We need a waiter robot for mid-size family restaurants that can't find enough runners. It's a friendly figure with a head and two arms, holding a tray out in front. It drives itself from kitchen to table, speaks, waits, and goes when a guest sends it off. Staff pick the table on the robot. Dealers sell and install it, about 300 a year, and they already lay a 30 mm magnetic floor strip with 125 kHz tags at the tables, so use those. Their chargers are 24 V. It's a mid-priced product: cost matters, but it has to look good beside the guests.

The tray takes 10 kg on at least 380 x 240 mm of flat floor, with its rim 700 to 950 mm up so seated guests can reach. The figure should stand 1.3 to 1.7 m tall, be no wider than 650 mm, turn on the spot inside a 1.2 m circle and weigh under 90 kg. Floors are flat tile, often wet, with ramps up to 3%. I want 0.4 m/s on a clear run, and a stop within half a metre for people, feet and bags, or when somebody hits an emergency stop. On the level, a 50 N push at 1.1 m from any side mustn't tip it, tray full or empty. It runs five hours at an average of 60 W and charges overnight.

If it dies in an aisle, one waiter must be able to push it away. A dealer's technician should change batteries and motor electronics on site without taking the figure apart. We have our own machining, sheet metal, welding and plastics shop, plus the usual outside firms for castings, mouldings, rubber, springs, plating, paint and circuit boards.

# The design

**What the floor and the guests ask**

I budget 80 kg for the robot, so 90 kg with a full tray. For wet tile I assume a friction of 0.2. Climbing 3% takes 26 N, speeding up at 0.25 m/s² takes 23 N and castor rolling about 10 N: 60 N in all. The push is the other main case, because every newton put on driven wheels comes off the feet that keep the robot upright.

**1. Six wheels, two of them sprung**

Two driven wheels on one axle line steer by speed difference and turn the robot on the spot. Adding a single castor would be cheapest. But the empty robot's centre of mass lies about 8 mm behind the axle, and a full tray moves it to 26 mm ahead. A front castor then fails empty, and a rear one fails full. Four castors with rigid drive wheels would lose grip on any hollow in the floor. So four castors carry the robot, and each drive wheel sits on a sprung arm with 10 mm of travel each way.

A child can hang on the tray. With a full one, about 280 N down on its front rim lifts the rear castors, and about 380 N would tip the robot over the front ones. Two skids under the chassis plate's front edge catch it. They touch down 80 mm ahead of the trailing castor wheels and clear the floor by 8 mm, of which the foot of a 3% ramp takes 2.4 mm. When the robot leans on them, its centre of mass, taken as 0.54 m up, is 192 mm behind them and the rim 274 mm ahead. It goes over only at 883 × 0.192/0.274 = 619 N. Each arm then sees about 210 MPa in its straight tube, but about 1.17 times that, 245 MPa, on the inside of its elbow, which is bent to a 50 mm radius. Its steel yields at 235 MPa, so the tube needs a thicker wall before release. After a turn on the spot the front castors stand sideways, with their wheels about 214 mm ahead of the axle. The skids then touch down only at 8°, and the robot goes over sooner: once the drive wheels hang free, 883 × 0.164/0.286 = 506 N is enough. The skids are ABS, which spares the tiles and doesn't disturb the guide sensor.

**2. Enough grip, and no more**

- Each spring gives 92 N at 157 mm from the pivot, and the wheel is at 105 mm: 92 × 157/105 = 138 N. The drive unit's own 45 N or so brings each wheel to about 180 N.
- The pivot lies 48 mm above the floor, so driving force F adds 48/105 F to the wheel's load. At friction 0.2 the pair pulls 80 N against the 60 N needed. A pivot at axle height would make the load change by 0.71 F, and braking would lose more grip.
- More preload would pull better but lift the castors sooner.

**3. Drive units back to back**

A 24 V, 60 W gear motor turns at 60 rpm. On a 150 mm wheel that is 0.47 m/s. The wet ramp needs 60 × 0.075/2 = 2.3 N m per wheel, against 7 N m rated and 14 N m peak. An Oldham coupling rated 15 N m passes torque only, and two 6002 bearings carry the wheel. At peak torque the axle sees 83 MPa on the 9.5 mm core left under its coupling keyway. The hub is dished round the bearing housing, which puts the middle of the tread 4.5 mm from the outer bearing's centre. Nose to nose, the two encoders are 8 mm apart at a track of 440 mm.

**4. Batteries as a counterweight**

Two 12 V, 22 Ah lead-acid blocks stand 132 mm behind the axle on average. Their 12.8 kg offsets more than half of the payload's moment. Lithium would be lighter, but it costs more and gives up that ballast. The middle deck is open to the rear, so each block slides out with its own fuse and plug.

**5. A figure that doesn't move**

Powered arms would have to hold about 38 N m at the shoulders all day to do what a bent tube does for nothing. Neck, shoulders and elbows are therefore fixed.

- A 40 × 40 × 2 mast carries a shoulder bar and two arms of 25 × 2 tube.
- With 13 kg of load, tray and holder at 300 mm reach, each arm sees 19 N m, or 25 MPa; with all of it over one arm, 50 MPa.
- Tray and push together put about 25 MPa in the mast at its lowest panel-screw hole.
- Two dowels at each shoulder set the arm's angle. Slots of 3 mm each way let the tray holder go on without strain.

**6. A tray that lifts out**

The tray is drawn from 0.76 mm stainless steel with its rim rolled under. Four welded pegs drop into rubber grommets so that it can't slide off. A steel hand beside it is the guest's "go" button.

**7. Formed skins**

Injection tools for shells this size don't pay at 300 a year. The skins are vacuum-formed from ABS with 3 mm walls. Dress and arms are split where they are widest and given 2° of draft. One form makes both halves of the base cover. The torso stands on the skirt alone and keeps 2.5 mm from the steel at neck and shoulders, 5 mm sideways, so formed parts needn't match welded ones.

**8. Seeing the strip, and feet**

The guide sensor rides 25 mm above the floor, with the tag reader behind it. Both sit on a plastic bracket over a 176 mm notch in the chassis plate, since steel nearby would disturb them. Three ultrasonic pairs look ahead from under the tray, and two infrared sensors look down in front of the base.

**9. Stopping, and being pushed**

One stop-button contact feeds the drive relay and both spring brakes; the other tells the controller. The brakes give 2 × 0.1 × 50/0.075 = 133 N at the tread on a dry floor. Wet tile passes only about 67 N, which still stops 90 kg from 0.47 m/s in 0.15 m. Two pull-and-turn handles on the back lift them without power, and a switch at each lever blocks driving meanwhile. A diode returns what the pushed motors generate to the batteries.

**10. Cables**

Power runs in 2.5 mm² cores from a panel on the mast, through grommets, to the drivers, with slack at the sprung motors. The tray's lead runs inside the left arm. Sockets of one kind on the main board carry one supply, so a wrong plug can't meet a higher voltage.

**Making**

- Plates, decks, castor bridges, tray holder: laser-cut steel, bent or welded where needed, then powder-coated. The tray holder's edges are rounded before bending, as powder alone would leave them sharp to the hand.
- Swing arms: laser-cut steel, welded, then zinc-plated.
- Mast and arms: steel tube, sawn or bent, welded, powder-coated.
- Tray: drawn, trimmed and polished, then its rim is rolled.
- Electrics panel, voice plate, face bracket: laser-cut aluminium.
- Axles, housings, pillars, hubs, skids: turned. Pivot blocks: milled.
- Skins: vacuum-formed, trimmed, painted. Rings and ribs: routed ABS.
- Ears: moulded. Touch housing: printed. Tyres: moulded onto their hubs.
- Bought: gear motors, couplings, bearings, castors, batteries, drivers, sensors, screen, buttons, plugs.

**Assembly and service**

1. Castors, pivot blocks, posts, pillars and skids go on the chassis plate, then the drive units, springs and the strip and tag sensors.
2. Middle deck, top deck, motor drivers, mast and electrics panel follow.
3. The bonded skirt drops on six pegs, locked by set screws in the top deck's edge. The main board goes in through the hatch.
4. Shoulders, neck, torso front, arms, torso back, head and caps.
5. Tray holder, batteries, base cover, scarf, tray.

For service, each base-cover half comes off with two screws. Batteries then leave to the rear and drivers to the sides.

**Check against the brief**

- Payload 10 kg: met; arm and mast stresses as above.
- Flat tray floor: met, about 433 × 273 mm. Rim: met, 838 mm.
- Height 1,500 mm, width 560 mm: met.
- Turning circle: met, about 1,020 mm, set by the tray's front corners.
- Mass: budgeted at 80 kg against 90 kg; the parts are still to be added up and the first robot weighed.
- Speed: met, 0.47 m/s. Wet 3% ramp: met by calculation, 80 N against 60 N, and still about 66 N at the ramp's foot, where the drive wheels drop 3 mm. Both rest on the assumed friction, so the grip is to be measured on wet tile.
- Stop: missed in turns, where nothing sees or feels a guest at the side. Straight ahead 0.22 m at 0.5 m/s², plus reaction time; to be tested. The stop button takes 0.15 m on the wet level and 90 × 0.47²/(2 × (67 − 26)) = 0.24 m down a wet ramp, plus the brakes' delay: under half a metre by calculation.
- Push at 1.1 m: met by calculation, to be tested. The worst case is empty, pushed backward with the castors swung forward: the front castors lift at about 52 N, as holding against the push loads the sprung wheels further. The robot doesn't go over yet. After 10 mm the drive wheels hang free, and all 785 N stand on the rear castors, 159 − 8 = 151 mm behind the centre of mass. Even if that centre lay 0.5 m up, the tilt of 10 in 159 would take only 31 mm of this: 785 × 0.12/1.1 = 86 N.
- Five hours: 60 W uses 300 of 528 Wh. Brakes, relay, screen, voice and sensors take about 24 W; the average is to be tested.
- Charging: 22 Ah at 3 A takes a little over seven hours plus the final taper, which fits a night. Whether the dealers' chargers give 3 A and suit lead-acid is to be asked: the branch fuse is 5 A, and their plug must be a GX16 that bridges the third contact to plus.
- Strip and tags: a magnetic sensor 25 mm and a 125 kHz reader 35 mm above the floor are made for them; reading at full speed is to be tested. 24 V: met, two 12 V blocks.
- Pushing a dead robot: possible with the brakes lifted; gearbox drag is to be tested. With the batteries unplugged or the breaker tripped it must be pushed slowly.
- On-site changes: met for batteries and drivers.
- Table choice, speech and sending off: touch screen, voice module and steel hand are in the model; the control software isn't shown and must be worked out.
- Cost: not costed; parts and labour at 300 a year must be priced before release.

Weak spots: there is no bumper, and nothing looks sideways or back, so it only drives forward and the tray's corners sweep unseen in a turn. Distance sensors at both sides of the tray must stop a turn in time, and a contact strip round the base cover must open the stop circuit. To be worked out are the sensors' places beside the hands, their view of the corners' path and the turning speed, and for the strip its give against a wet stop of 0.15 m and its joints where the cover parts. A child on the tray's front rim can still lean the robot 6 to 8° forward on to its skids and spill what stands on the tray; after a turn on the spot, about 500 N there tips it over. This stays open: skids nearer the floor, which catch it sooner, or more ballast behind must be worked out. With all the load over one arm, about 250 N could start to bend its elbow; to bear 619 N there, the tube needs a stronger steel as well as the thicker wall. The 50 mm castors want flat floors.

The model below has neither the side sensors nor the strip yet. Before release they must be in it, and the push, a load on the tray's rim and turns beside a seated dummy are to be tested.

design.py (build123d, millimetres) builds the pieces and their assembly, and ends with product, the parts list, where each made piece names the folder of its shop programs. Its other words: bodies: what moves as one, the first standing still; joins: how the copies of a body hold; joints: a tree, each at 0 in the pose drawn; stops: copies that meet at the end of a range; rolls: how it runs on the floor; springs: their two ends; cables: drawn only; order: each copy with the way it comes from, and how far; show: about six seconds of the product at work; along: threaded on before the wire is fixed; carries: the load of its use; yearly: how many are made in a year; spec: the ratings, loads, sizes and flows of such a product; drives: what moves each axis; tools: tool points with their payload; tolerances: datums, sizes and fits that matter, by piece. Part 1 of 5:

FILE: design.py
import functools
import math

from build123d import *


# The robot faces -y, its left side is +x. Neck, shoulders and elbows are fixed; two sprung wheels drive and steer it.
HEIGHT = 1500
SIDES = (1, -1)  # left, right
FRONT, BACK = -1, 1
CORNERS = ((1, -1), (-1, -1), (1, 1), (-1, 1))
CLEAR = {3: 3.4, 4: 4.5, 5: 5.5, 6: 6.6, 8: 9}  # clearance holes, ISO 273
PITCH = {3: 0.5, 4: 0.7, 5: 0.8, 6: 1, 8: 1.25}
LOW = (Align.CENTER, Align.CENTER, Align.MIN)
HIGH = (Align.CENTER, Align.CENTER, Align.MAX)

# Sheet and plate, in stock gauges
T_TRAY, T_THIN, T_SHEET, T_BRACKET, T_FLANGE, T_PLATE = 0.76, 1.52, 2.28, 4.76, 6.35, 9.53
T_DECK, T_TOP, T_PLASTIC = T_BRACKET, T_PLATE, 5
BEND_R = {T_THIN: 1.6, T_SHEET: 2.5, T_PLASTIC: 6, T_FLANGE: 6.5}  # inside radii

# Chassis: three plates on pillars
GROUND_CLEAR, COVER_CLEAR = 20, 25  # under the chassis plate; under the base cover's edge
CHASSIS = (530, 550, 130)  # width, length, corner radius
CHASSIS_TOP = GROUND_CLEAR + T_PLATE
PILLAR_D, PILLAR_BORE, LOWER_PILLAR_L, UPPER_PILLAR_L, PILLAR_THREAD = 20, 10, 150, 76, 22
PILLARS = [(118 * i, 80 * j) for i, j in CORNERS]
MIDDLE_DECK = (480, 420, 120)
MIDDLE_Z = CHASSIS_TOP + LOWER_PILLAR_L
MIDDLE_TOP = MIDDLE_Z + T_DECK
TOP_DECK = (400, 330, 95)
DECK_Z = MIDDLE_TOP + UPPER_PILLAR_L
DECK_TOP = DECK_Z + T_TOP
WHEEL_NOTCH = (194, 144)  # where it starts, its length
SENSOR_NOTCH = (176, -70)  # its width, where it ends
NOTCH_R, EDGE = 8, 0.5  # corners of cut-outs, chamfer of turned edges
DECK_GROMMET, PEG_GROMMET = (30, 24, 34, 2), (12, 8, 15, 1.5)  # hole, bore, lip's diameter and thickness
LEAD_GROMMET, DRIVE_GROMMET = (112, 40), (95, -7)  # for the panel's leads; for the brake's release cable and the motor's lead
DECK_GROMMETS = [(s * x, y) for x, y in (LEAD_GROMMET, DRIVE_GROMMET) for s in SIDES]  # alike in both decks
TAB_W, TAB_PLAY = 20, 0.3  # tabs that locate what is welded

# Castors
FRONT_CASTOR, REAR_CASTOR = (165, -214), (195, 182)  # as far out as they can swivel: the front pair against the tray's load, the rear pair against a push from the side
CASTORS = [(s * x, y) for x, y in (FRONT_CASTOR, REAR_CASTOR) for s in SIDES]
BRIDGE_TURNS = (180, 180, -90, 90)  # the front wells open forward, the rear ones sideways
CASTOR_D, CASTOR_W, CASTOR_H, CASTOR_TRAIL = 50, 20, 70, 23
CASTOR_PLATE, CASTOR_T, CASTOR_HOLES, CASTOR_HUB, CASTOR_AXLE, CASTOR_RACE = 60, 2, 48, 25, 6, (40, 8)
CASTOR_WELL, WELL_MOUTH = 108, (70, 11)  # open at the plate's edge, so that dirt falls out: the mouth's width and its shift toward the corner
BRIDGE, BRIDGE_LEG, BRIDGE_TAB, BRIDGE_CORNER = (122, 64), 36, 6, 12  # over its legs, wide; the legs' width; their tabs' length; cut off to clear the cover
BRIDGE_H = CASTOR_H + T_FLANGE - CHASSIS_TOP
SKID_D, SKID_CLEAR, SKID_LEAD_IN, SKID_SINK = 24, 8, 2, (11, 7)  # they catch the robot when a child hangs on the tray; above the floor; the sink for the screw's head: diameter, depth
SKIDS = [(104 * s, -261) for s in SIDES]  # between the sensors' notch and the front castors' wells

# Drive units; places along the axle are measured from the robot's middle
WHEEL_D, WHEEL_W, TRACK, RIM_D, RIM_BORE, TYRE_R = 150, 40, 440, 128, 116, 5
AXLE_Z = WHEEL_D / 2
ARM_X, ARM_W, ARM_RISE = 164, 52, 43  # the swing arm: middle, width, top above the axle
ARM_WEB, ARM_LAND = (-60, 78), 6  # from, to; room for the welds
ARM_TABS = (-40, 20)
ARM_NOSE_R, ARM_CHEEK_R = 15, 33
PIVOT_Y, PIVOT_Z, SPRING_Y, SWING = -105, 48, 52, 5.5  # the pivot lies low, so that driving and braking change the wheel's load little
POST_SLOT = (15, 30)
MOTOR_X, HOUSING_X = ARM_X - ARM_W / 2, ARM_X + ARM_W / 2
PILOT_D, PILOT_FIT, MOTOR_PCD, HOUSING_PCD = 32, 0.1, 44, 53
GEARHEAD, MOTOR, BRAKE, ENCODER = (60, 48), (57, 50), (52, 22), (44, 14)  # diameter, length
RELEASE_RISE, RELEASE_LEVER, RELEASE_LEVER_AT = 49, (12, 3), 15  # the brake's hand release: its cable above the axle; the lever's width and thickness, and its place behind the motor
RELEASE_SWITCH, RELEASE_SWITCH_RISE, RELEASE_PLUNGER, RELEASE_TAGS = (20, 6.4, 10), 32, (2.5, 3), 12  # behind the lever: its case; above the axle; its plunger's diameter and length; between its leads
SHAFT_D, SHAFT_L, SHAFT_IN = 12, 22, 12
COUPLING_D, COUPLING_HUB, COUPLING_DISC, SHAFT_GAP = 30, 14, 10, 0.5  # each shaft ends this far short of the disc
COUPLING_L = 2 * COUPLING_HUB + COUPLING_DISC
COUPLING_X, COUPLING_SCREWS = MOTOR_X + SHAFT_L + SHAFT_GAP - COUPLING_HUB, (6.5, COUPLING_L - 6.5)
BEARING_BORE, BEARING_D, BEARING_W, BEARING_RING = 15, 32, 9, 20.4  # 6002
HOUSING_FLANGE, HOUSING_D, HOUSING_L, HOUSING_LIP, HOUSING_PILOT_L = (64, 7), 42, 34, (27, 2), 4
SPACER_D, SPACER_L = 20, 10
BEARINGS_X = (HOUSING_X + HOUSING_LIP[1], HOUSING_X + HOUSING_LIP[1] + BEARING_W + SPACER_L)
COLLAR_X, COLLAR_D, COLLAR_L = BEARINGS_X[1] + BEARING_W, 20, 6
HUB_X, HUB_D, HUB_L = COLLAR_X + COLLAR_L, 36, 22
RIM_X = TRACK / 2 - WHEEL_W / 2
HUB_HOLES = (6, 20, 74)  # count, diameter, circle
AXLE_X, AXLE_STEP_X, AXLE_END_X = COUPLING_X + COUPLING_L - COUPLING_HUB + SHAFT_GAP, COUPLING_X + COUPLING_L + SHAFT_GAP, HUB_X + HUB_L - 0.5
SHAFT_GROOVE, BORE_GROOVE = (14.3, 1.1), (33.7, 1.3)  # DIN 471 15 x 1, DIN 472 32 x 1.2
SMALL_KEY, WHEEL_KEY = (4, 12, 2.5, 1.8), (5, 16, 3, 2.3)  # DIN 6885: width, length, depth in the shaft, in the hub
MOTOR_KEY_X, SMALL_KEY_X, WHEEL_KEY_X = COUPLING_X + COUPLING_SCREWS[0], COUPLING_X + COUPLING_SCREWS[1], HUB_X + 10.5
PIN_D, PIN_L, PIN_GROOVE = 12, 56, (10.5, 6)
BUSH_D, BUSH_L, BUSH_FLANGE, BUSH_GRIP = 18, 8, (24, 3), 0.04  # r7 in an H7 hole
BLOCK, BLOCK_HOLES = (36, 44, 36), (22, 30)
BLOCK_PIN, BLOCK_PIN_DEEP = (4, 16, 0.8), 10  # two spring pins aim the block, ISO 8752: diameter, length, wall
BLOCK_PINS = [(0, s * BLOCK_HOLES[1] / 2) for s in SIDES]
POST_D = 12
M6_THREAD, AXLE_THREAD, RIM_THREAD, FOOT_THREAD, LUG_THREAD = 14, 20, 14, 8, 11  # depths of blind threads
SPRING_D, SPRING_WIRE, SPRING_COILS, SPRING_FREE = 34, 3, 6, 81.5  # 180 N on each wheel: no more than a wet floor needs, as the castors lose what the wheels get
SPRING_Z = AXLE_Z + ARM_RISE
SPRING_L = MIDDLE_Z - SPRING_Z
BUFFER_D, BUFFER_BORE, BUMP_L, DROOP_L = 22, 11.6, 45, 68.1
RUNNING_FIT, SLIP_FIT = 0.04, 0.02  # taken off the shaft

# Supply and electronics
BATTERY = (181, 77, 167)
BATTERY_Y = (93, 171)
BATTERY_MID = sum(BATTERY_Y) / 2
BATTERY_POST, BATTERY_POST_SIZE, POST_THREAD = (78, 26), (12, 13, 12), 11  # the posts: place; diameter, height, depth of their recess; depth of their M5
RING_LUG, LUG_NECK, LUG_BARREL = (10, 1), (4, 11), (5, 10)  # diameter, thickness; width, reach; diameter, length
BATTERY_TRAY = (188, 162, 22)
BATTERY_SCREWS = [(60 * i, 45 * j) for i, j in CORNERS]
MAT_T = 3
BATTERY_Z = CHASSIS_TOP + T_THIN + MAT_T
STRAP_W, STRAP_T, STRAP_SLOT, STRAP_Y = 25, 1.5, (30, 10), 86  # the slots: before and behind the batteries' middle
BATTERY_WELL = (192, 50)  # in the middle deck, open to the rear: width, where it starts
FUSE, FUSE_AT = (22, 44, 20), (34, -8)  # each battery has a fuse on its lid, in its plus lead
PACK_SOCKET, PACK_AT, PACK_LINK_Y = (16, 24, 14), (150, 112), 17  # on the middle deck, one for each battery; the link that puts the two in series
PACKS = [(s * PACK_AT[0], PACK_AT[1]) for s in SIDES]
DRIVER, DRIVER_PLATE, DRIVER_X, DRIVER_Y, DRIVER_RISE = (62, 96, 30), (124, 70), 172, -22, 38  # upright, so that they are unscrewed from the side
DRIVER_TABS, DRIVER_PORT = (-40, 40), (19, 14)  # the sockets: beside the middle, above the plate
PANEL, PANEL_Z, PANEL_SCREWS = (196, 204), 462, 184  # on the mast, facing the hatch; its y runs downward
UNIT_ROW = 56
BRANCH_FUSE_AT, RELAY_AT, TERMINALS_AT, BREAKER_AT = [(x, UNIT_ROW) for x in (-84, -52, 16, 82)]
RELAY, TERMINALS, BREAKER = (32, 36, 34), (36, 72, 18), (24, 40, 20)
TERMINAL_PITCH, BREAKER_BUTTON = 12, (7, 8)  # the reset button: diameter, height
DIODE, DIODE_AT = (16, 28, 14), (46, 90)  # across the relay's contact: what the motors generate when the robot is pushed flows back to the batteries
EAR_L, EAR_T = 12, 2  # the fixing lugs of these units
BOARD_T, BOARD_R, BOARD_STANDOFF = 1.6, 3, 10
MAIN_BOARD, MAIN_BOARD_Y = (160, 100), -35
MAIN_HOLES = [(x, y) for x in (-75, 0, 75) for y in (-45, 45)]
# Keyed connectors: pitch; the socket's length over the pins' pitches, its width and height; the plug's length over them and its width; the socket's floor; height when mated
PH, XH, VH = (2, 1.9, 4.5, 6, 0.6, 3.2, 1.7, 8), (2.5, 2.4, 5.75, 7, 0.7, 4.1, 2.1, 9.8), (3.96, 1.9, 9.7, 9.7, 0, 6.4, 3.2, 16.5)  # JST
VH_PIN_HOLE, VH_PEG = 1.7, (-1.5, 3.4, 1.45)  # the peg: its place from the first pin, its hole
PH2, PH4, XH2, XH4, XH5, VH2, VH3, VH4 = (PH, 2), (PH, 4), (XH, 2), (XH, 4), (XH, 5), (VH, 2), (VH, 3), (VH, 4)
MINI_FIT, XT60 = ((4.2, 1.2, 9.6, 12.8, -0.6, 7.8, 3, 23.9), 4), ((7.2, 3.2, 10, 10, 1.2, 8, 2, 18), 2)  # the first has two rows
PC5 = ((7.62, 2.8, 14.3, 10, 0, 12, 1, 30), 2)  # Phoenix Contact PC 5
MICRO_FIT = (3, 3.65, 4.4, 9.9, 0.85, 3, 3.6, 17.6)  # Molex Micro-Fit 3.0, one row
MICRO_FIT_PIN_HOLE, MICRO_FIT_PEGS = 1.02, (12, 1.96, 1.27)  # the pegs: apart, beside the row of pins, their holes
MICRO_FIT3 = (MICRO_FIT, 3)  # the charger's lead alone has this series, so that it can't change places with the power button's
MAIN_SOCKETS = {  # x, y on the board, turn, kind; sockets of one kind have the same supply, so that no plug fits where it meets a higher one
    "supply": (-62, 42, 0, VH2), "relay": (-48, 43, 0, XH2), "right brake": (-35, 43, 0, XH2), "right encoder": (-18, 43, 0, PH4),
    "left encoder": (18, 43, 0, PH4), "left brake": (35, 43, 0, XH2), "charger": (48, 42, 0, MICRO_FIT3), "power": (63, 42, 0, VH3),
    "right driver": (-52, -43, 0, XH5), "guide": (-20, -43, 0, XH4), "reader": (20, -43, 0, XH4), "left driver": (52, -43, 0, XH5),
    "stop": (72, 25, 90, VH4), "screen": (73, 7, 90, XH4), "voice": (73, -10, 90, XH4), "face": (73, -26, 90, PH2),
}
SENSOR_BRACKET = (160, -72, -195, 44)  # width, rear edge, front face, height
SENSOR_SCREWS = [(98 * s, y) for s in SIDES for y in (-84, -114)]
GUIDE, GUIDE_Z, GUIDE_SCREWS, GUIDE_THREAD = (160, 17, 44), 25, (120, 56), 9  # the screws: apart, above the floor
READER, READER_Y = (56, 76, 18), -130

# Mast, shoulders and arms inside
MAST, BAR, TUBE_WALL = 40, 30, 2
FOOT, FOOT_HOLES = (140, 94), (108, 66)
SADDLE, SADDLE_HOLES = (100, 80), (76, 58)
SHOULDER_Z = 1074
MAST_Z = DECK_TOP + T_PLATE
SADDLE_Z = SHOULDER_Z - BAR / 2 - T_FLANGE
MAST_L = SADDLE_Z - T_PLATE - MAST_Z
CLIP_Z, CLIP_D, CLIP_W, CLIP_T, CLIP_HOLE = (670, 760), 22, 12, 1.4, 19
RIVET_NUT_HOLE, RIVET_NUT_HEAD, RIVET_NUT_DEEP, RIVET_NUT_THREAD = 7, (10, 1), 12, 5.5
VENT = 8  # lets air and wash out of welded tubes
VOICE_Z, VOICE_PLATE, VOICE_SCREWS = 915, (170, 84), 40
SPEAKER_X, SPEAKER, SPEAKER_CUT, SPEAKER_HOLES = 53, (52, 52, 32), 47, 42
VOICE, VOICE_X, VOICE_PORT = (44, 50, 14), -54, 14
LIMB_X, TUBE_D, TUBE_R = 200, 25, 50
TUBE_TOP, FOREARM_Z, TUBE_END = SHOULDER_Z + 12, 767, -320
SLEEVE_D, SLEEVE_Y, SLEEVE_X = 12, (-210, -300), 165
LEAD_Y, LEAD_HOLE, LEAD_BUSH = -165, 14, (7, 22)  # where the tray's lead leaves the left arm; its plug passes the holes; the split bushes: bore, length
RUBBER_GRIP = 0.4
SHOULDER_PLATE_X = LIMB_X - TUBE_D / 2 - T_PLATE
BAR_L = 2 * (SHOULDER_PLATE_X - T_PLATE)
SHOULDER_HOLES, SHOULDER_LEAD_Z = (48, 28), 25
DOWEL, DOWEL_HOLES, DOWELS = (5, 16), (4.98, 5.1), [(27 * s, 0) for s in SIDES]  # two locate and clock each arm, ISO 2338 m6; their holes in the flange and in the arm's plate
RIB_Z, RIB_T = 990, 10
ARM_STRIP, ARM_STRIP_END = (5, 15), -290  # behind the arms' seams: depth, width across the seam; where they end in the hand
COLLAR_Z, NECK_COLLAR_L, NECK_HUB, NECK_SOCKET = 1220, 24, (44, 22), 34
NECK_POST_L = COLLAR_Z - NECK_HUB[1] + NECK_SOCKET - SHOULDER_Z - BAR / 2
NECK_LEAD, NECK_LEAD_D, NECK_SET_Z, NECK_PIN_HOLE = (18, 24), 10, COLLAR_Z - NECK_HUB[1] / 2, 6.2
FRAME_FLOAT = 2.5  # the torso stands on the skirt alone, and keeps this far from the steel at neck and shoulders
FACE_Z, FACE_BOARD, FACE_STANDOFF = 1388, (130, 60), 50
FACE_HOLES = [(60 * i, 25 * j) for i, j in CORNERS]
FACE_SOCKET = (0, -21)
FACE_BRACKET_Y, FACE_STEM, FACE_FOOT_SCREWS = -22, 46, [(16, 0), (-16, 0)]
EYE_X, EYE_D, EYE_LAMPS = 30, 36, 8

WALL, SEAM, GLUE_GAP, DRAFT = 3, 0.08, 0.1, 2
BASE_TOP = DECK_TOP + WALL
BASE_ROWS = [  # height, half width, half depth, fullness
    (0, 280, 290, 3.8), (97, 276, 286, 3.8), (170, 265, 270, 3.8), (215, 251, 245, 3.9), (248, 234, 216, 4), (286, 207, 171, 4),
]
BASE_OPENING, BASE_PLAY = (388, 318, 88), 1  # the play lies between the cover's halves, and between cover and skirt
LUG, LUG_Y, LUG_Z = (36, 32), 135, 48  # length, height; where the cover is screwed at its sides, clear of the drive units' way out
DRESS_ROWS = [  # height, half width, depth in front, depth behind, fullness
    (250, 213, 176, 176, 4), (370, 207, 171, 171, 3.9), (510, 192, 158, 158, 3.7), (625, 170, 138, 138, 3.5), (695, 149, 119, 119, 3.3),
    (755, 129, 103, 103, 3.2), (803, 122, 97, 97, 3.1), (850, 125, 101, 100, 3.1), (925, 137, 116, 103, 3), (1000, 153, 124, 104, 2.9),
    (1070, 164, 115, 102, 2.8), (1115, 163, 99, 92, 2.7), (1146, 144, 80, 77, 2.5), (1166, 104, 62, 62, 2.3), (1180, 64, 46, 46, 2.1), (1188, 32, 30, 30, 2),
]
WAIST_Z, WAIST_RING_Z, WAIST_RING_T, WAIST_OPENING = 800, 791, 25, (170, 124, 25)
WAIST_SCREW_X, WAIST_SCREW_Z = 55, 808
HEM_Z, HEM_RING_T, HEM_OPENING = BASE_TOP + BASE_PLAY, 10, (300, 272, 50)
HEM_BUSH, HEM_BUSH_FOOT, HEM_PEG, HEM_GROOVE, HEM_THREAD = 10, 15, 9, (8, 4.2), 12  # diameter; of its foot; its length in the deck; the set screw's groove; depth of its M6
HEM_HOLES, HEM_INSET = (11, 10.5), 16  # in the ring, where the plastic can grow on the steel, and in the deck; from the deck's edge
HEM_SEATS = [(i * (TOP_DECK[0] / 2 - HEM_INSET), 70 * j, (i, 0, 0)) for i, j in CORNERS] + [(0, s * (TOP_DECK[1] / 2 - HEM_INSET), (0, s, 0)) for s in SIDES]  # place, way out
HEM_SCREWS = [(x, y) for x, y, _ in HEM_SEATS]
SEAM_RIB, TORSO_RIB_TOP = (10, 25), 1025  # behind the side seams of skirt and torso: depth, width across the seam
SERVICE_AT, SERVICE_LEAN, SERVICE_PAD = (0, 170, 436), 5, (256, 280, 30)  # the flat for hatch and charge socket
HATCH, HATCH_OPENING, HATCH_SCREWS, HATCH_Y = (240, 220, 22), (190, 194, 16), (216, 140), 22
HATCH_STRIP = (16, 170, 10)
CHARGE_AT, CHARGE_HOLE = (0, -112), 16.5  # GX16
RELEASE_AT, RELEASE_HOLE = [(-70 * s, CHARGE_AT[1]) for s in SIDES], 10.5  # the handles that lift the brakes
CONSOLE_AT, CONSOLE_PAD = (0, 110, 992), (214, 216, 22)
SCREEN, SCREEN_CUT, SCREEN_HOLES, SCREEN_Y = (192, 128, 9), (168, 104), (180, 116), 34
STOP_AT, POWER_AT, BUTTON_HOLE = (62, -68), (0, -68), 22.3
SOUND_AT, SOUND_HOLES = (-SPEAKER_X, -70), ((1, 0), (6, 9), (12, 18))  # rings: count, radius
SIDE_FLOAT = 5  # between the torso and what the arms carry: the neck's float, and the scatter of the formed shell and of the welded bar
STUB_D, STUB_X = 80, SHOULDER_PLATE_X - SIDE_FLOAT
NECK_D, TORSO_TOP, NECK_Z, NECK_SCREW_Z = 84, 1214, 1217, 1231
NECK_RING_Z, NECK_RING_T, NECK_RING_END, NECK_RING_SCREW = 1188, 25, 26, 70  # its horns end at this y; its screws lie so many degrees off the rear
NECK_COLLAR_D, END_FLANGE_D = NECK_D - 2 * (WALL + GLUE_GAP), STUB_D - 2 * (WALL + FRAME_FLOAT)
HEAD_R = 125
HEAD_Z = HEIGHT - HEAD_R
VISOR_T, VISOR_APEX, VISOR_BOX = 2, 2000, (-24, -76, 80)  # its hidden flange: back edge, bottom, top
VISOR_EDGE = [(0, 70), (50, 65), (92, 49), (116, 21), (101, -18), (57, -54), (0, -66)]  # half of it, about the head's centre
EAR_D, EAR_X, EAR_WALL = 80, 132, 2.5
HEAD_BACK_X = 118.5  # the back half is trimmed here, so that it slides out from under the ears
JOINER, JOINER_ARC, JOINER_TILT, JOINER_SCREW = (14, 10), 44, 35, 14  # width, thickness; degrees: long, off the crown, of the screw behind the seam
CAP_X, CAP_DROP, CAP_DEPTH, CAP_UP, CAP_DOWN = 167, 46, 53, 51, 62
CAP_ROWS = [(-16, 1.01), (2, 1), (20, 0.99), (38, 0.96), (52, 0.88), (64, 0.74), (73, 0.54), (78, 0.32), (80, 0.1)]  # outward, share of the full section
LIMB_TOP = SHOULDER_Z - CAP_DROP - 0.3
LIMB_ROWS = [  # y, z, slant of the section, half width, half thickness
    (0, 1050, 0, 31, 34), (0, 990, 0, 31, 34), (0, 920, 0, 31, 33), (0, 855, 0, 30, 32), (-2, 808, 12, 30, 32), (-16, 775, 45, 30, 33), (-48, 762, 78, 30, 30),
    (-100, 761, 90, 30, 29), (-170, 763, 90, 29, 27), (-240, 766, 90, 28, 24), (-310, 768, 90, 28, 22), (-355, 774, 90, 31, 16), (-390, 778, 90, 31, 12),
    (-413, 779, 90, 25, 10), (-423, 779, 90, 16, 8), (-427, 779, 90, 8, 5),
]

# Tray and its holder
TRAY, TRAY_FLOOR, TRAY_H, TRAY_TAPER, TRAY_R = (484, 324, 36), (450, 290, 19), 42, 10, (10, 3)
TRAY_Y, TRAY_Z = -300, 796
BEAD_R, BEAD_ARC = 2.5, 240  # the rolled rim
PAD_D, PAD_T = 20, 3
PADS = [(150 * i, 105 * j) for i, j in CORNERS]
PEG, PEGS = (6, 10), [(100 * i, 105 * j) for i, j in CORNERS]  # under the tray: they keep it from sliding off
HOLDER_Z = TRAY_Z - PAD_T - T_THIN
HOLDER_W, HOLDER_FRONT, HOLDER_BACK, BAND_H, LIP_H, HOLDER_R = 436, -145, 151, 23, 12, 5  # about the tray's middle
WING_X, RIGHT_WING, LEFT_WING = 234, (70, 90), (-106, 60, 36)  # middle, length, height
SONAR_X, SONAR_DROP, SONAR_EYE, SONAR_EYES, SONAR, SONAR_SCREWS = (-131, 0, 131), 12, 12, 21, (44, 16, 20), 30
FLOOR_SENSOR, FLOOR_SENSOR_X, FLOOR_SENSOR_TILT = (40, 16, 16), (-66, 66), 12  # behind the band, looking down at the floor before the base
SENSOR_HUB, SENSOR_HUB_Y, SENSOR_HUB_SCREWS, SENSOR_HUB_PITCH, SENSOR_LEAD_DROP = (112, 22, 16), -30, 96, 17, 9  # under the holder
SENSOR_THREAD = 5.5
ANGLE, ANGLE_Y = (24, 36, 230), (SLEEVE_Y[0] + SLEEVE_Y[1]) / 2 - 40
ANGLE_SCREWS, HOLDER_PLAY = (140, 15), 3  # along the angle, from its back; the slots take up this much of each arm's place, each way, fore and aft and across
HOLDER_SLOTS = [(i * (SLEEVE_X - ANGLE_SCREWS[1]), ANGLE_Y - TRAY_Y + j * ANGLE_SCREWS[0] / 2) for i, j in CORNERS]
ANGLE_HOLES = [(s * ANGLE_SCREWS[0] / 2, -ANGLE_SCREWS[1]) for s in SIDES]
TOUCH, TOUCH_WALL, TOUCH_Z, TOUCH_SCREWS = (76, 48, 13), 2, 16, 42
TEAPOT_AT = (105, 0)

# Standard screws: head diameter, head height, key
CAP_HEADS = {4: (7, 4, 3), 5: (8.5, 5, 4), 6: (10, 6, 5), 8: (13, 8, 6)}
SET_KEYS = {4: 2, 6: 3}
BUTTON_HEADS = {3: (5.7, 1.65, 2), 4: (7.6, 2.2, 2.5), 6: (10.5, 3.3, 4), 8: (14, 4.4, 5)}
INSERT_D, INSERT_L, SMALL_INSERT = 5, 8, (4, 4)
WASHER = (18, 1.6)
STANDOFF_AF, STANDOFF_STUD = 5.5, 5


# ---------------------------------------------------------------- smooth skins

def fair(rows, along):
    """A natural cubic spline through rows: the row at any share 0..1 of the run. along: the columns that the run is measured in."""
    steps = [math.dist([a[k] for k in along], [b[k] for k in along]) for a, b in zip(rows, rows[1:])]
    bends = []
    for column in zip(*rows):
        lead, rest = [0], [0]
        for k in range(1, len(steps)):
            pivot = 2 * (steps[k - 1] + steps[k]) - steps[k - 1] * lead[-1]
            kink = (column[k + 1] - column[k]) / steps[k] - (column[k] - column[k - 1]) / steps[k - 1]
            lead.append(steps[k] / pivot)
            rest.append((6 * kink - steps[k - 1] * rest[-1]) / pivot)
        bend = [0]
        for p, q in zip(lead[::-1], rest[::-1]):
            bend.insert(0, q - p * bend[0])
        bends.append(bend)

    def row(share):
        run, k = share * sum(steps), 0
        while k < len(steps) - 1 and run > steps[k]:
            run, k = run - steps[k], k + 1
        t = run / steps[k]
        return [a * (1 - t) + b * t + (((1 - t) ** 3 - 1 + t) * m[k] + (t**3 - t) * m[k + 1]) * steps[k] ** 2 / 6 for a, b, m in zip(rows[k], rows[k + 1], bends)]
    return row


def solve(rising, value, low=0.0, high=1.0):
    """Where a rising function takes a value."""
    for _ in range(40):
        middle = (low + high) / 2
        low, high = (middle, high) if rising(middle) < value else (low, middle)
    return middle


def oval(angle, fullness):
    """A point of the unit superellipse: 2 is a circle, 4 a rounded square."""
    c, s = math.cos(math.radians(angle)), math.sin(math.radians(angle))
    r = (abs(c) ** fullness + abs(s) ** fullness) ** (-1 / fullness)
    return c * r, s * r


def half_oval(angle, half_width, depth, fullness):
    """Across and out from the seam, on a half section that leans in by DRAFT. Below 0 and above 180 degrees it runs on straight."""
    beyond = max(-angle, angle - 180, 0)
    u, v = oval(min(max(angle, 0), 180), fullness)
    out = depth * (v - math.radians(beyond))
    return u * (half_width - math.tan(math.radians(DRAFT)) * out), out


BASE_ROW, DRESS_ROW, LIMB_ROW = fair(BASE_ROWS, (0, 1)), fair(DRESS_ROWS, (0, 1)), fair(LIMB_ROWS, (0, 1, 3))
CAP_ROW = fair([(out, share * CAP_UP) for out, share in CAP_ROWS], (0, 1))


def base_point(share, angle):
    z, half_width, half_depth, fullness = BASE_ROW(share)
    u, v = oval(angle, fullness)
    return Vector(u * half_width, v * half_depth, z)


def dress_point(side, share, angle):
    z, half_width, front, back, fullness = DRESS_ROW(share)
    across, out = half_oval(angle, half_width, back if side == BACK else front, fullness)
    return Vector(side * across, side * out, z)


def cap_point(share, angle):
    """About the shoulder's axis, which is z here; y is up."""
    out, size = CAP_ROW(share)
    below = math.sin(math.radians(angle)) < 0
    u, v = oval(angle, 2.8 if below else 2.1)
    return Vector(u * CAP_DEPTH * size / CAP_UP, v * size * (CAP_DOWN / CAP_UP if below else 1), out)


def limb_point(side, share, angle):
    y, z, slant, half_width, half_thick = LIMB_ROW(share)
    across, out = half_oval(angle, half_thick, half_width, 2.3)
    slant = math.radians(slant)
    return Vector(side * out, y + side * across * math.cos(slant), z - side * across * math.sin(slant))


def on_skin(point, share, angle, inset=0.0):
    """A point of a skin, moved inward by inset, and the outward normal there."""
    normal = (point(share, angle + 0.05) - point(share, angle - 0.05)).cross(point(share + 1e-4, angle) - point(share - 1e-4, angle)).normalized()
    return point(share, angle) - normal * inset, normal


def skin(point, shares, inset=0.0, whole=False):
    """A solid lofted through sections of a skin, inset from it: all round, or a half that runs on past its seam."""
    angles = [7.5 * k for k in range(48)] if whole else [7.5 * k for k in range(-2, 27)]
    sections = []
    for share in shares:
        points = [on_skin(point, share, a, inset)[0] for a in angles]
        if share in (shares[0], shares[-1]):  # the end sections are flat
            way = (point(share, 90) - point(share, 0)).cross(point(share, 180) - point(share, 0)).normalized()
            level = sum(p.dot(way) for p in points) / len(points)
            points = [p + way * (level - p.dot(way)) for p in points]
        curve = Edge.make_spline(points, periodic=whole, parameters=list(range(len(points) + whole)))
        sections.append(Wire([curve] if whole else [curve, Edge.make_line(points[-1], points[0])]))
    return Solid.make_loft(sections)


def spread(first, last, count):
    return [first + (last - first) * k / (count - 1) for k in range(count)]


def dress_share(z):
    return solve(lambda share: DRESS_ROW(share)[0], z)


def cap_share(out):
    return solve(lambda share: CAP_ROW(share)[0], out)


@functools.cache
def dress(side, low, high, inset=0.0):
    """The front or back half of the dress between two heights."""
    return skin(functools.partial(dress_point, side), spread(dress_share(low), dress_share(high), 30), inset)


def dress_outline(z, inset):
    """The dress's section at a height, as a face on z = 0."""
    with BuildSketch() as outline:
        with BuildLine():
            for side in (FRONT, BACK):
                points = [on_skin(functools.partial(dress_point, side), dress_share(z), 7.5 * k, inset)[0] for k in range(25)]
                Spline([(p.X, p.Y if 0 < k < 24 else 0) for k, p in enumerate(points[:-1])] + [(-points[0].X, 0)])
        make_face()
    return outline.sketch


def on_dress(side, x, z, inset=0.0):
    """A place on the dress, with its z along the outward normal."""
    point, share = functools.partial(dress_point, side), dress_share(z)
    return aim(*on_skin(point, share, solve(lambda angle: -side * point(share, angle).X, -side * x, 0, 180), inset))


# ---------------------------------------------------------------- places and common features

def aim(at, way, x_dir=None):
    """A place whose z points along way."""
    return Location(Plane(origin=at, x_dir=x_dir, z_dir=way))


def on_axle(side, x):
    """A place on the wheel axis, z outward and y up."""
    return aim((side * x, 0, AXLE_Z), (side, 0, 0), (0, side, 0))


def grid(size):
    return [(size[0] / 2 * i, size[1] / 2 * j) for i, j in CORNERS]


def ring(count, radius, start=0):
    return [(radius * math.cos(a), radius * math.sin(a)) for a in (math.radians(start + 360 * k / count) for k in range(count))]


def lugs(size, at=(0, 0)):
    """The two fixing holes of a bought electrical unit."""
    return [(at[0], at[1] + s * (size[1] + EAR_L) / 2) for s in SIDES]


def cross_lugs(size, at):
    """The same, for a unit that lies along x."""
    return [(at[0] + along, at[1]) for _, along in lugs(size)]


def between(x=(-999, 999), y=(-999, 999), z=(-999, 1999)):
    """A block between pairs of planes, to trim by."""
    x, y, z = sorted(x), sorted(y), sorted(z)
    return Solid.make_box(x[1] - x[0], y[1] - y[0], z[1] - z[0], Plane((x[0], y[0], z[0])))


def blind_hole(d, depth):
    """A drilled hole that runs down from z = 0, with the drill's point."""
    with BuildPart() as hole:
        with BuildSketch(Plane.XZ):
            Polygon((0, 0), (0, -depth - 0.3 * d), (d / 2, -depth), (d / 2, 0), align=None)
        revolve(axis=Axis.Z)
    return hole.part


def tapped_hole(d, depth):
    """A blind thread that runs down from z = 0; the core hole goes three pitches further."""
    with BuildPart() as hole:
        Cylinder(d / 2, depth, align=HIGH)
        add(blind_hole(core(d), depth + 3 * PITCH[d]))
    return hole.part


def core(d):
    return round(d - PITCH[d] + 0.01, 1)


def turned(*profile):
    """A solid of revolution about z through (radius, z) corners."""
    with BuildPart() as part:
        with BuildSketch(Plane.XZ) as section:
            with BuildLine():
                Polyline(*profile, close=True)
            make_face()
        revolve(section.sketch, axis=Axis.Z)
    return part.part


def setback(t):
    """From a flange's outer face to where its bend begins."""
    return BEND_R[t] + t


def flange(length, height, t, corner=0):
    """A flange bent up from a sheet that lies on z = 0: the bend runs along x, the outer face is y = 0."""
    with BuildPart() as part:
        with BuildSketch(Plane.YZ):
            with Locations((-setback(t), setback(t))):
                Circle(setback(t))
                Circle(BEND_R[t], mode=Mode.SUBTRACT)
                Rectangle(setback(t), setback(t), align=(Align.MIN, Align.MAX), mode=Mode.INTERSECT)
            with Locations((0, setback(t))):
                Rectangle(t, height - setback(t), align=(Align.MAX, Align.MIN))
        extrude(amount=length / 2, both=True)
        if corner:
            fillet(part.edges().filter_by(Axis.Y).group_by(Axis.Z)[-1], corner)
    return part.part


def formed_pad(size, inset):
    """A flat-topped boss with drafted sides, its face on z = 0."""
    with BuildPart() as pad:
        with BuildSketch(Plane.XY.offset(-inset)):
            RectangleRounded(size[0] - 2 * inset, size[1] - 2 * inset, size[2] - inset)
        extrude(amount=-55, taper=-8)
        fillet(pad.edges().group_by(Axis.Z)[-1], 7 - inset)
    return pad.part


def lug_place(i, j):
    """A place on the base cover's side, with its z along the outward normal."""
    share = solve(lambda s: BASE_ROW(s)[0], LUG_Z)
    at, normal = on_skin(base_point, share, solve(lambda angle: base_point(share, angle).Y, LUG_Y, 0, 90))
    return aim((i * at.X, j * at.Y, at.Z), (i * normal.X, j * normal.Y, normal.Z))


COVER_SCREWS = [lug_place(i, j) for i, j in CORNERS]
SERVICE_PLACE = aim(SERVICE_AT, (0, math.cos(math.radians(SERVICE_LEAN)), math.sin(math.radians(SERVICE_LEAN))), (-1, 0, 0))
HATCH_PLACE = SERVICE_PLACE * Pos(0, HATCH_Y)
JOINER_PLACES = [Rot(0, s * JOINER_TILT - 90, 0) for s in SIDES]  # about the head's centre
JOINER_HOLE = Rot(0, 0, JOINER_SCREW) * aim((HEAD_R, 0, 0), (1, 0, 0))
HEAD_SCREWS = [place * JOINER_HOLE for place in JOINER_PLACES]
CONSOLE_PLACE = aim(CONSOLE_AT, (0, 1, 0), (-1, 0, 0))
WAIST_SCREWS = {side: [on_dress(side, s * WAIST_SCREW_X, WAIST_SCREW_Z) for s in SIDES] for side in (FRONT, BACK)}
NECK_SCREWS = {side: aim((0, side * NECK_D / 2, NECK_SCREW_Z), (0, side, 0)) for side in (FRONT, BACK)}
NECK_RING_SCREWS = [Rot(0, 0, -s * NECK_RING_SCREW) * aim((0, NECK_D / 2, NECK_RING_Z + NECK_RING_T / 2), (0, 1, 0)) for s in SIDES]
HEM_LOCKS = [aim((x, y, DECK_TOP - T_TOP / 2), way) * Pos(0, 0, HEM_INSET) for x, y, way in HEM_SEATS]  # in the top deck's edge
CAP_SCREW_OUT = SHOULDER_PLATE_X + T_PLATE / 2 - CAP_X
CAP_SCREW_R = cap_point(cap_share(CAP_SCREW_OUT - BUTTON_HEADS[4][0] / 2), 0).X


# ---------------------------------------------------------------- shells
# Each *_form gives a shell's outside, or with inset=WALL the room inside it; the forming tools are taken from these.

@functools.cache
def base_form(inset):
    with BuildPart() as form:
        add(skin(base_point, spread(0, 1, 16), inset, whole=True))
        add(between(z=(-9, BASE_TOP - inset)), mode=Mode.INTERSECT)
        fillet(form.faces().sort_by(Axis.Z)[-1].edges(), 7 - inset)
    return form.part


def make_base_cover():
    """The front or the rear half. Its top slides in under the skirt, and two screws hold it."""
    with BuildPart() as cover:
        add(base_form(0))
        add(between(y=(-999, -BASE_PLAY / 2), z=(COVER_CLEAR, HEIGHT)), mode=Mode.INTERSECT)
        add(base_form(WALL), mode=Mode.SUBTRACT)
        with BuildSketch(Plane.XY.offset(BASE_TOP)):  # under the skirt
            RectangleRounded(*BASE_OPENING)
        extrude(amount=WALL + 1, both=True, mode=Mode.SUBTRACT)
        with Locations(*COVER_SCREWS[:2]):
            Cylinder(CLEAR[4] / 2, 4 * WALL, mode=Mode.SUBTRACT)
    return cover.part


@functools.cache
def skirt_form(side, inset):
    with BuildPart() as form:
        add(dress(side, BASE_TOP - 20, WAIST_Z + 20, inset))
        if side == BACK:
            add(SERVICE_PLACE * formed_pad(SERVICE_PAD, inset))
    return form.part


def skirt_half(side):
    with BuildPart() as half:
        add(skirt_form(side, 0))
        add(between(y=(side * SEAM, side * 999), z=(HEM_Z, WAIST_Z - SEAM)), mode=Mode.INTERSECT)
        add(skirt_form(side, WALL), mode=Mode.SUBTRACT)
    return half.part


def make_skirt_front():
    return skirt_half(FRONT)


def make_skirt_back():
    with BuildPart() as back:
        add(skirt_half(BACK))
        with BuildSketch(Plane(HATCH_PLACE.position, (-1, 0, 0), (0, 1, 0))):
            RectangleRounded(*HATCH_OPENING)
        extrude(amount=30, both=True, mode=Mode.SUBTRACT)
        with Locations(SERVICE_PLACE * Pos(*CHARGE_AT)):
            Cylinder(CHARGE_HOLE / 2, 4 * WALL, mode=Mode.SUBTRACT)
        with Locations(*[SERVICE_PLACE * Pos(*p) for p in RELEASE_AT]):
            Cylinder(RELEASE_HOLE / 2, 4 * WALL, mode=Mode.SUBTRACT)
        with Locations(*[HATCH_PLACE * Pos(*p) for p in grid(HATCH_SCREWS)]):
            Cylinder(CLEAR[4] / 2, 4 * WALL, mode=Mode.SUBTRACT)
    return back.part


def make_hatch():
    with BuildPart() as hatch:
        with BuildSketch():
            RectangleRounded(*HATCH)
            with Locations(*grid(HATCH_SCREWS)):
                Circle(CLEAR[4] / 2, mode=Mode.SUBTRACT)
            with Locations((0, 50)):
                with GridLocations(80, 12, 2, 6):
                    SlotOverall(64, 4, mode=Mode.SUBTRACT)  # vents for batteries and drivers
        extrude(amount=WALL)
    return hatch.part


def make_hatch_strip():
    with BuildPart() as strip:
        with BuildSketch():
            RectangleRounded(*HATCH_STRIP[:2], 3)
            with GridLocations(0, HATCH_SCREWS[1], 1, 2):
                Circle(INSERT_D / 2, mode=Mode.SUBTRACT)
        extrude(amount=HATCH_STRIP[2])
    return strip.part


def make_hem_ring():
    with BuildPart() as hem:
        with BuildSketch():
            add(dress_outline(HEM_Z + HEM_RING_T, WALL + SEAM))
            RectangleRounded(*HEM_OPENING, mode=Mode.SUBTRACT)
            with Locations(*HEM_SCREWS):
                Circle(HEM_HOLES[0] / 2, mode=Mode.SUBTRACT)
        extrude(amount=HEM_RING_T)
    return hem.part


def make_hem_bush():
    """Screwed into the hem ring on the bench. Its foot holds the skirt clear of the base cover; its peg drops into the top deck, where a set screw locks it."""
    shank, foot, rise, lead_in = HEM_BUSH / 2, HEM_BUSH_FOOT / 2, HEM_Z - DECK_TOP, 2 * EDGE
    top = rise + HEM_RING_T
    with BuildPart() as bush:
        add(turned((0, -HEM_PEG), (shank - lead_in, -HEM_PEG), (shank, lead_in - HEM_PEG), (shank, 0), (foot, 0), (foot, rise), (shank, rise), (shank, top - EDGE), (shank - EDGE, top), (0, top)))
        with Locations((0, 0, -T_TOP / 2)):
            Cylinder(HEM_BUSH, HEM_GROOVE[1], mode=Mode.SUBTRACT)
            Cylinder(HEM_GROOVE[0] / 2, HEM_GROOVE[1])
        with Locations((0, 0, top)):
            add(tapped_hole(6, HEM_THREAD), mode=Mode.SUBTRACT)
    return bush.part


def seam_rib(low, high):
    """It lies behind a side seam of the dress, half in each shell. Its x is the robot's, its y the height."""
    depth, width = SEAM_RIB
    point = functools.partial(dress_point, BACK)

    def seat(share):
        return on_skin(point, share, solve(lambda angle: point(share, angle).Y, width / 2, 0, 45), WALL + GLUE_GAP)[0]
    points = [seat(share) for share in spread(dress_share(low - 10), dress_share(high + 10), 24)]
    with BuildPart() as rib:
        with BuildSketch():
            with BuildLine():
                rims = [Spline(*[(p.X - inward, p.Z) for p in points]) for inward in (0, depth)]
                for end in (0, 1):
                    Line(rims[0] @ end, rims[1] @ end)
            make_face()
            with Locations((0, low)):
                Rectangle(HEIGHT, high - low, align=(Align.MIN, Align.MIN), mode=Mode.INTERSECT)
        extrude(amount=width / 2, both=True)
    return rib.part


def make_skirt_rib():
    """It stands on the hem ring, and the waist ring lies on it."""
    return seam_rib(HEM_Z + HEM_RING_T, WAIST_RING_Z)


def make_torso_rib():
    """Bonded into the front half; the back half laps over it."""
    return seam_rib(WAIST_RING_Z + WAIST_RING_T + BASE_PLAY, TORSO_RIB_TOP)


def make_waist_ring():
    with BuildPart() as waist:
        with BuildSketch():
            add(dress_outline(WAIST_SCREW_Z, WALL + SEAM))
            RectangleRounded(*WAIST_OPENING, mode=Mode.SUBTRACT)
        extrude(amount=WAIST_RING_T)
        for place in WAIST_SCREWS[FRONT] + WAIST_SCREWS[BACK]:
            add(Pos(0, 0, -WAIST_RING_Z) * place * blind_hole(INSERT_D, WALL + INSERT_L + 2), mode=Mode.SUBTRACT)
    return waist.part


@functools.cache
def torso_form(side, inset):
    with BuildPart() as form:
        add(dress(side, WAIST_Z - 20, DRESS_ROWS[-1][0], inset))
        with Locations((0, 0, SHOULDER_Z)):
            Cylinder(NECK_D / 2 - inset, NECK_Z + 20 - SHOULDER_Z, align=LOW, rotation=(0, 0, -side * 90))
            Cylinder(STUB_D / 2 - inset, 2 * STUB_X + 40, rotation=(side * 90, 90, 0))  # the caps go over these
        if side == BACK:
            add(CONSOLE_PLACE * formed_pad(CONSOLE_PAD, inset))
    return form.part


def torso_half(side):
    with BuildPart() as half:
        add(torso_form(side, 0))
        add(between((-STUB_X, STUB_X), (side * SEAM, side * 999), (WAIST_Z + SEAM, TORSO_TOP)), mode=Mode.INTERSECT)
        add(torso_form(side, WALL), mode=Mode.SUBTRACT)
        with Locations(*WAIST_SCREWS[side], *(NECK_RING_SCREWS if side == BACK else ())):  # behind the tray and under the scarf
            Cylinder(CLEAR[4] / 2, 4 * WALL, mode=Mode.SUBTRACT)
    return half.part


def make_torso_front():
    return torso_half(FRONT)


def make_torso_back():
    with BuildPart() as back:
        add(torso_half(BACK))
        with BuildSketch(CONSOLE_PLACE):
            with Locations((0, SCREEN_Y)):
                RectangleRounded(*SCREEN_CUT, 4)
                with Locations(*grid(SCREEN_HOLES)):
                    Circle(CLEAR[3] / 2)
            with Locations(STOP_AT, POWER_AT):
                Circle(BUTTON_HOLE / 2)
            with Locations(SOUND_AT):
                with Locations(*[p for count, radius in SOUND_HOLES for p in ring(count, radius)]):
                    Circle(CLEAR[4] / 2)
        extrude(amount=WALL + 1, both=True, mode=Mode.SUBTRACT)
    return back.part


def make_neck_ring():
    """Bonded into the torso's front half, and the back half is screwed to it. It is open to the rear, and stands clear of the collar's hub."""
    gap = NECK_HUB[0] + 2 * FRAME_FLOAT
    with BuildPart() as horseshoe:
        with BuildSketch():
            Circle(NECK_COLLAR_D / 2)
            with Locations((0, NECK_RING_END)):
                Rectangle(NECK_D, NECK_D, align=(Align.CENTER, Align.MIN), mode=Mode.SUBTRACT)
            with Locations((0, gap / 2)):
                SlotOverall(2 * gap, gap, rotation=90, mode=Mode.SUBTRACT)
        extrude(amount=NECK_RING_T)
        with Locations(*[Pos(0, 0, -NECK_RING_Z) * place for place in NECK_RING_SCREWS]):
            Cylinder(INSERT_D / 2, NECK_D / 2, align=HIGH, mode=Mode.SUBTRACT)
    return horseshoe.part


@functools.cache
def head_form(inset):
    """About the head's centre."""
    with BuildPart() as form:
        Sphere(HEAD_R - inset, rotation=(90, 0, 90))
        Cylinder(NECK_D / 2 - inset, HEAD_Z - NECK_Z + 20, align=HIGH)
    return form.part


def visor_points(inset):
    with BuildLine() as outline:
        Spline(*VISOR_EDGE[::-1], *[(-x, z) for x, z in VISOR_EDGE[1:-1]], periodic=True)
    edge = outline.edges()[0]
    return [edge.position_at(k / 48) + Vector(0, 0, 1).cross(edge.tangent_at(k / 48)) * inset for k in range(48)]


def closed_spline(points):
    return Wire([Edge.make_spline(points, periodic=True, parameters=list(range(len(points) + 1)))])


def visor_field(inset):
    """A cone that passes the head's window just inside its rim; its sides have draft."""
    points = [p / (1 - math.sqrt((HEAD_R - WALL) ** 2 - p.length**2) / VISOR_APEX) for p in visor_points(0.4 + inset)]
    return Solid.make_loft([closed_spline([Vector(p.X * (1 - out / VISOR_APEX), -out, p.Y * (1 - out / VISOR_APEX)) for p in points]) for out in (0, 2 * HEAD_R)], True)


def head_half(side):
    with BuildPart() as half:
        add(head_form(0))
        add(between(y=(side * SEAM, side * 999), z=(NECK_Z + SEAM - HEAD_Z, HEIGHT)), mode=Mode.INTERSECT)
        add(head_form(WALL), mode=Mode.SUBTRACT)
        with Locations(Pos(0, 0, -HEAD_Z) * NECK_SCREWS[side]):  # under the scarf
            Cylinder(CLEAR[4] / 2, 4 * WALL, mode=Mode.SUBTRACT)
    return half.part


def make_head_front():
    with BuildPart() as front:
        add(head_half(FRONT))
        with BuildSketch(Plane.XZ):
            add(Face(closed_spline(visor_points(0))))
        extrude(amount=2 * HEAD_R, mode=Mode.SUBTRACT)
    return front.part


def make_head_back():
    with BuildPart() as back:
        add(head_half(BACK))
        add(between(x=(-HEAD_BACK_X, HEAD_BACK_X)), mode=Mode.INTERSECT)
        with Locations(*HEAD_SCREWS):
            Cylinder(CLEAR[4] / 2, 4 * WALL, mode=Mode.SUBTRACT)
    return back.part

def make_head_joiner():
    """An arc across the head's seam, about its centre: bonded into the front half, and the back half is screwed to it."""
    width, thickness = JOINER
    outer = math.sqrt((HEAD_R - WALL) ** 2 - (thickness / 2) ** 2) - GLUE_GAP
    with BuildPart() as joiner:
        with BuildSketch():
            with BuildLine():
                rims = [CenterArc((0, 0), radius, -JOINER_ARC / 2, JOINER_ARC) for radius in (outer, outer - width)]
                for end in (0, 1):
                    Line(rims[0] @ end, rims[1] @ end)
            make_face()
        extrude(amount=thickness / 2, both=True)
        with Locations(JOINER_HOLE):
            Cylinder(INSERT_D / 2, 2 * width, align=HIGH, mode=Mode.SUBTRACT)
    return joiner.part


@functools.cache
def visor_form(inset):
    """A field that lies flush in the head's window, and a flange behind the window's rim."""
    with BuildPart() as form:
        Sphere(HEAD_R - inset)
        add(visor_field(inset), mode=Mode.INTERSECT)
        Sphere(HEAD_R - WALL - GLUE_GAP - inset)
    return form.part


def make_visor():
    with BuildPart() as visor:
        add(visor_form(0))
        add(between(y=(-999, VISOR_BOX[0]), z=VISOR_BOX[1:]), mode=Mode.INTERSECT)
        add(visor_form(VISOR_T), mode=Mode.SUBTRACT)
    return visor.part


EAR_RIM = math.sqrt(HEAD_R**2 - (EAR_D / 2) ** 2)
EAR_LAND = EAR_RIM + 0.8  # a flat under the rim, in the place of a feather edge


def ear_section(inset):
    """Half of the dome's section, about the head's centre."""
    rim, foot, top = EAR_D / 2 - inset, EAR_RIM - 1, EAR_X - inset
    with BuildSketch() as section:
        with BuildLine():
            dome = Spline((rim, foot), (0.7 * rim, foot + 0.7 * (top - foot)), (0, top), tangents=((-0.25, 1), (-1, 0)))
            Polyline(dome @ 1, (0, foot), dome @ 0)
        make_face()
    return section.sketch


def make_ear():
    with BuildPart() as ear:
        with BuildSketch(Plane.XZ):
            add(ear_section(0))
            add(ear_section(EAR_WALL), mode=Mode.SUBTRACT)
            Circle(HEAD_R + SEAM, mode=Mode.SUBTRACT)
            Rectangle(2 * EAR_D, 2 * EAR_LAND, mode=Mode.SUBTRACT)
        revolve(axis=Axis.Z)
    return ear.part


@functools.cache
def cap_form(inset):
    return skin(cap_point, spread(0, 1, 18), inset, whole=True)


def shoulder_cap(side):
    with BuildPart() as cap:
        add(cap_form(0))
        add(between(y=(-CAP_DROP, 999), z=(0, 999)), mode=Mode.INTERSECT)
        add(cap_form(WALL), mode=Mode.SUBTRACT)
        with Locations(aim((side * CAP_SCREW_R, 0, CAP_SCREW_OUT), (side, 0, 0))):  # screw from behind
            Cylinder(CLEAR[4] / 2, 4 * WALL, mode=Mode.SUBTRACT)
    return cap.part


def make_left_shoulder_cap():
    return shoulder_cap(1)


def make_right_shoulder_cap():
    return shoulder_cap(-1)


@functools.cache
def limb_form(side, inset):
    """The half of an arm toward +x or -x, about the arm's middle plane."""
    shares = spread(0, 0.94, 40) + spread(0.95, 1, 8)
    return skin(functools.partial(limb_point, side), shares, inset)


SLEEVE_HOLES = [(y, SLEEVE_D + 0.5) for y in SLEEVE_Y]


def limb_half(side, openings=()):
    """openings: y and diameter of the holes for the holder's sleeves and the tray's lead"""
    with BuildPart() as half:
        add(limb_form(side, 0))
        add(between(x=(side * SEAM, side * 999), z=(0, LIMB_TOP)), mode=Mode.INTERSECT)
        add(limb_form(side, WALL), mode=Mode.SUBTRACT)
        for y, d in openings:
            with Locations(aim((0, y, FOREARM_Z), (side, 0, 0))):
                Cylinder(d / 2, TUBE_R, align=LOW, mode=Mode.SUBTRACT)
    return half.part


def make_left_arm_outer():
    return limb_half(1)


def make_left_arm_inner():
    return limb_half(-1, SLEEVE_HOLES + [(LEAD_Y, LEAD_HOLE)])


def make_right_arm_outer():
    return limb_half(-1)


def make_right_arm_inner():
    return limb_half(1, SLEEVE_HOLES)


def make_arm_rib():
    """Half a ring between an upper arm's tube and its shell."""
    share = solve(lambda s: -LIMB_ROW(s)[1], -RIB_Z - RIB_T / 2, 0, 0.3)
    points = [on_skin(functools.partial(limb_point, 1), share, 15 * k, WALL + GLUE_GAP)[0] for k in range(-1, 14)]
    with BuildPart() as rib:
        with BuildSketch():
            with BuildLine():
                edge = Spline(*[(p.X, p.Y) for p in points])
                Line(edge @ 0, edge @ 1)
            make_face()
            with Locations((SEAM, 0)):
                Rectangle(TUBE_R, 2 * TUBE_R, align=(Align.MIN, Align.CENTER), mode=Mode.INTERSECT)
            Circle(TUBE_D / 2 + 0.1, mode=Mode.SUBTRACT)
        extrude(amount=RIB_T)
    return rib.part


def arm_strip(side):
    """It lies behind an arm's front or back seam, half in each shell. Its x is the robot's y, its y the height."""
    depth, width = ARM_STRIP
    point = functools.partial(limb_point, 1)

    def seat(share):
        turn = solve(lambda a: on_skin(point, share, 90 - side * (90 - a), WALL + GLUE_GAP)[0].X, width / 2, 0, 45)
        place, normal = on_skin(point, share, 90 - side * (90 - turn), WALL + GLUE_GAP)
        return Vector(place.Y, place.Z), Vector(normal.Y, normal.Z).normalized()
    first, last = solve(lambda s: -LIMB_ROW(s)[1], BASE_PLAY - RIB_Z, 0, 0.3), solve(lambda s: -LIMB_ROW(s)[0], -ARM_STRIP_END, 0.4, 0.9)
    seats = [seat(share) for share in spread(first, last, 40)]
    with BuildPart() as strip:
        with BuildSketch():
            with BuildLine():
                rims = [Spline(*[place - normal * inward for place, normal in seats]) for inward in (0, depth)]
                for end in (0, 1):
                    Line(rims[0] @ end, rims[1] @ end)
            make_face()
        extrude(amount=width / 2, both=True)
    return strip.part


def make_arm_front_strip():
    return arm_strip(FRONT)


def make_arm_back_strip():
    return arm_strip(BACK)


def scarf_point(share, angle):
    """The cloth wound round the neck: it widens downward, in three slanting folds."""
    fold = 3.5 * math.sin(math.radians(1080 * share - 110 * math.cos(math.radians(angle - 20)) + 25 * math.sin(math.radians(3 * angle))))
    half_width, half_depth = 104 - 55 * share**1.3, 88 - 38 * share
    u, v = oval(angle, 2)
    return Vector(u * (half_width + fold), v * (half_depth + fold) - 4 * (1 - share), 1140 + 110 * share)


def chest(inset):
    """The top of the dress, all round."""
    def point(share, angle):
        return dress_point(BACK, share, angle % 360) if angle % 360 < 180 else dress_point(FRONT, share, angle % 360 - 180)
    return skin(point, spread(dress_share(SHOULDER_Z - 20), 1, 16), inset, whole=True)


def make_scarf():
    with BuildPart() as scarf:
        with BuildSketch(Plane.XZ):  # the point that lies on the chest
            Polygon((-96, 1154), (-72, 1114), (-36, 1092), (30, 1120), (92, 1160), (0, 1176), align=None)
        extrude(amount=HEAD_R + 20)
        add(chest(-3), mode=Mode.INTERSECT)
        add(skin(scarf_point, spread(0, 1, 25), whole=True))
        with Locations((66, -34, 1204)):  # the knot and its end
            Sphere(19)
        with Locations((87, -30, 1203)):
            Sphere(16)
        add(chest(-SEAM), mode=Mode.SUBTRACT)
        with Locations((0, 0, NECK_Z)):  # round the neck and its screws
            Cylinder(NECK_D / 2 + 2.5, 2 * HEAD_R, rotation=(0, 0, 40), mode=Mode.SUBTRACT)
    return scarf.part


# ---------------------------------------------------------------- tray

@functools.cache
def tray_form(inset):
    """The pan with a wide flange: its underside, or with inset=T_TRAY its upper side."""
    side = inset * math.tan(math.radians(45 - TRAY_TAPER / 2))
    rim = TRAY_H - T_TRAY + inset
    with BuildPart() as form:
        with BuildSketch(Plane.XY.offset(inset)):
            RectangleRounded(TRAY_FLOOR[0] - 2 * side, TRAY_FLOOR[1] - 2 * side, TRAY_FLOOR[2] - side)
        extrude(amount=rim - inset, taper=-TRAY_TAPER)
        with Locations((0, 0, rim)):
            Box(TRAY[0] + 140, TRAY[1] + 140, 20, align=LOW)
        fillet(form.edges().group_by(Axis.Z)[0], TRAY_R[0] - inset)
        under = [f for f in form.faces().filter_by(Plane.XY) if f.inner_wires()][0]
        fillet(under.inner_wires()[0].edges(), TRAY_R[1] + inset)
    return form.part


def drawn_tray(margin):
    """The pan with a flat flange that ends at a margin beyond the tray's outline."""
    with BuildPart() as pan:
        with BuildSketch():
            RectangleRounded(TRAY[0] + 2 * margin, TRAY[1] + 2 * margin, TRAY[2] + margin)
        extrude(amount=TRAY_H + 1)
        add(tray_form(0), mode=Mode.INTERSECT)
        add(tray_form(T_TRAY), mode=Mode.SUBTRACT)
    return pan.part


def make_tray():
    with BuildPart() as tray:
        add(drawn_tray(-BEAD_R))
        with BuildSketch(Plane.XY.offset(TRAY_H - BEAD_R), mode=Mode.PRIVATE) as path:
            RectangleRounded(TRAY[0] - 2 * BEAD_R, TRAY[1] - 2 * BEAD_R, TRAY[2] - BEAD_R)
        with BuildSketch(Plane((TRAY[0] / 2 - BEAD_R, 0, TRAY_H - BEAD_R), (1, 0, 0), (0, -1, 0))) as bead:  # the cut edge is rolled under
            with BuildLine():
                rims = [CenterArc((0, 0), radius, 90, -BEAD_ARC) for radius in (BEAD_R, BEAD_R - T_TRAY)]
                for end in (0, 1):
                    Line(rims[0] @ end, rims[1] @ end)
            make_face()
        sweep(bead.sketch, path.wire())
    return tray.part
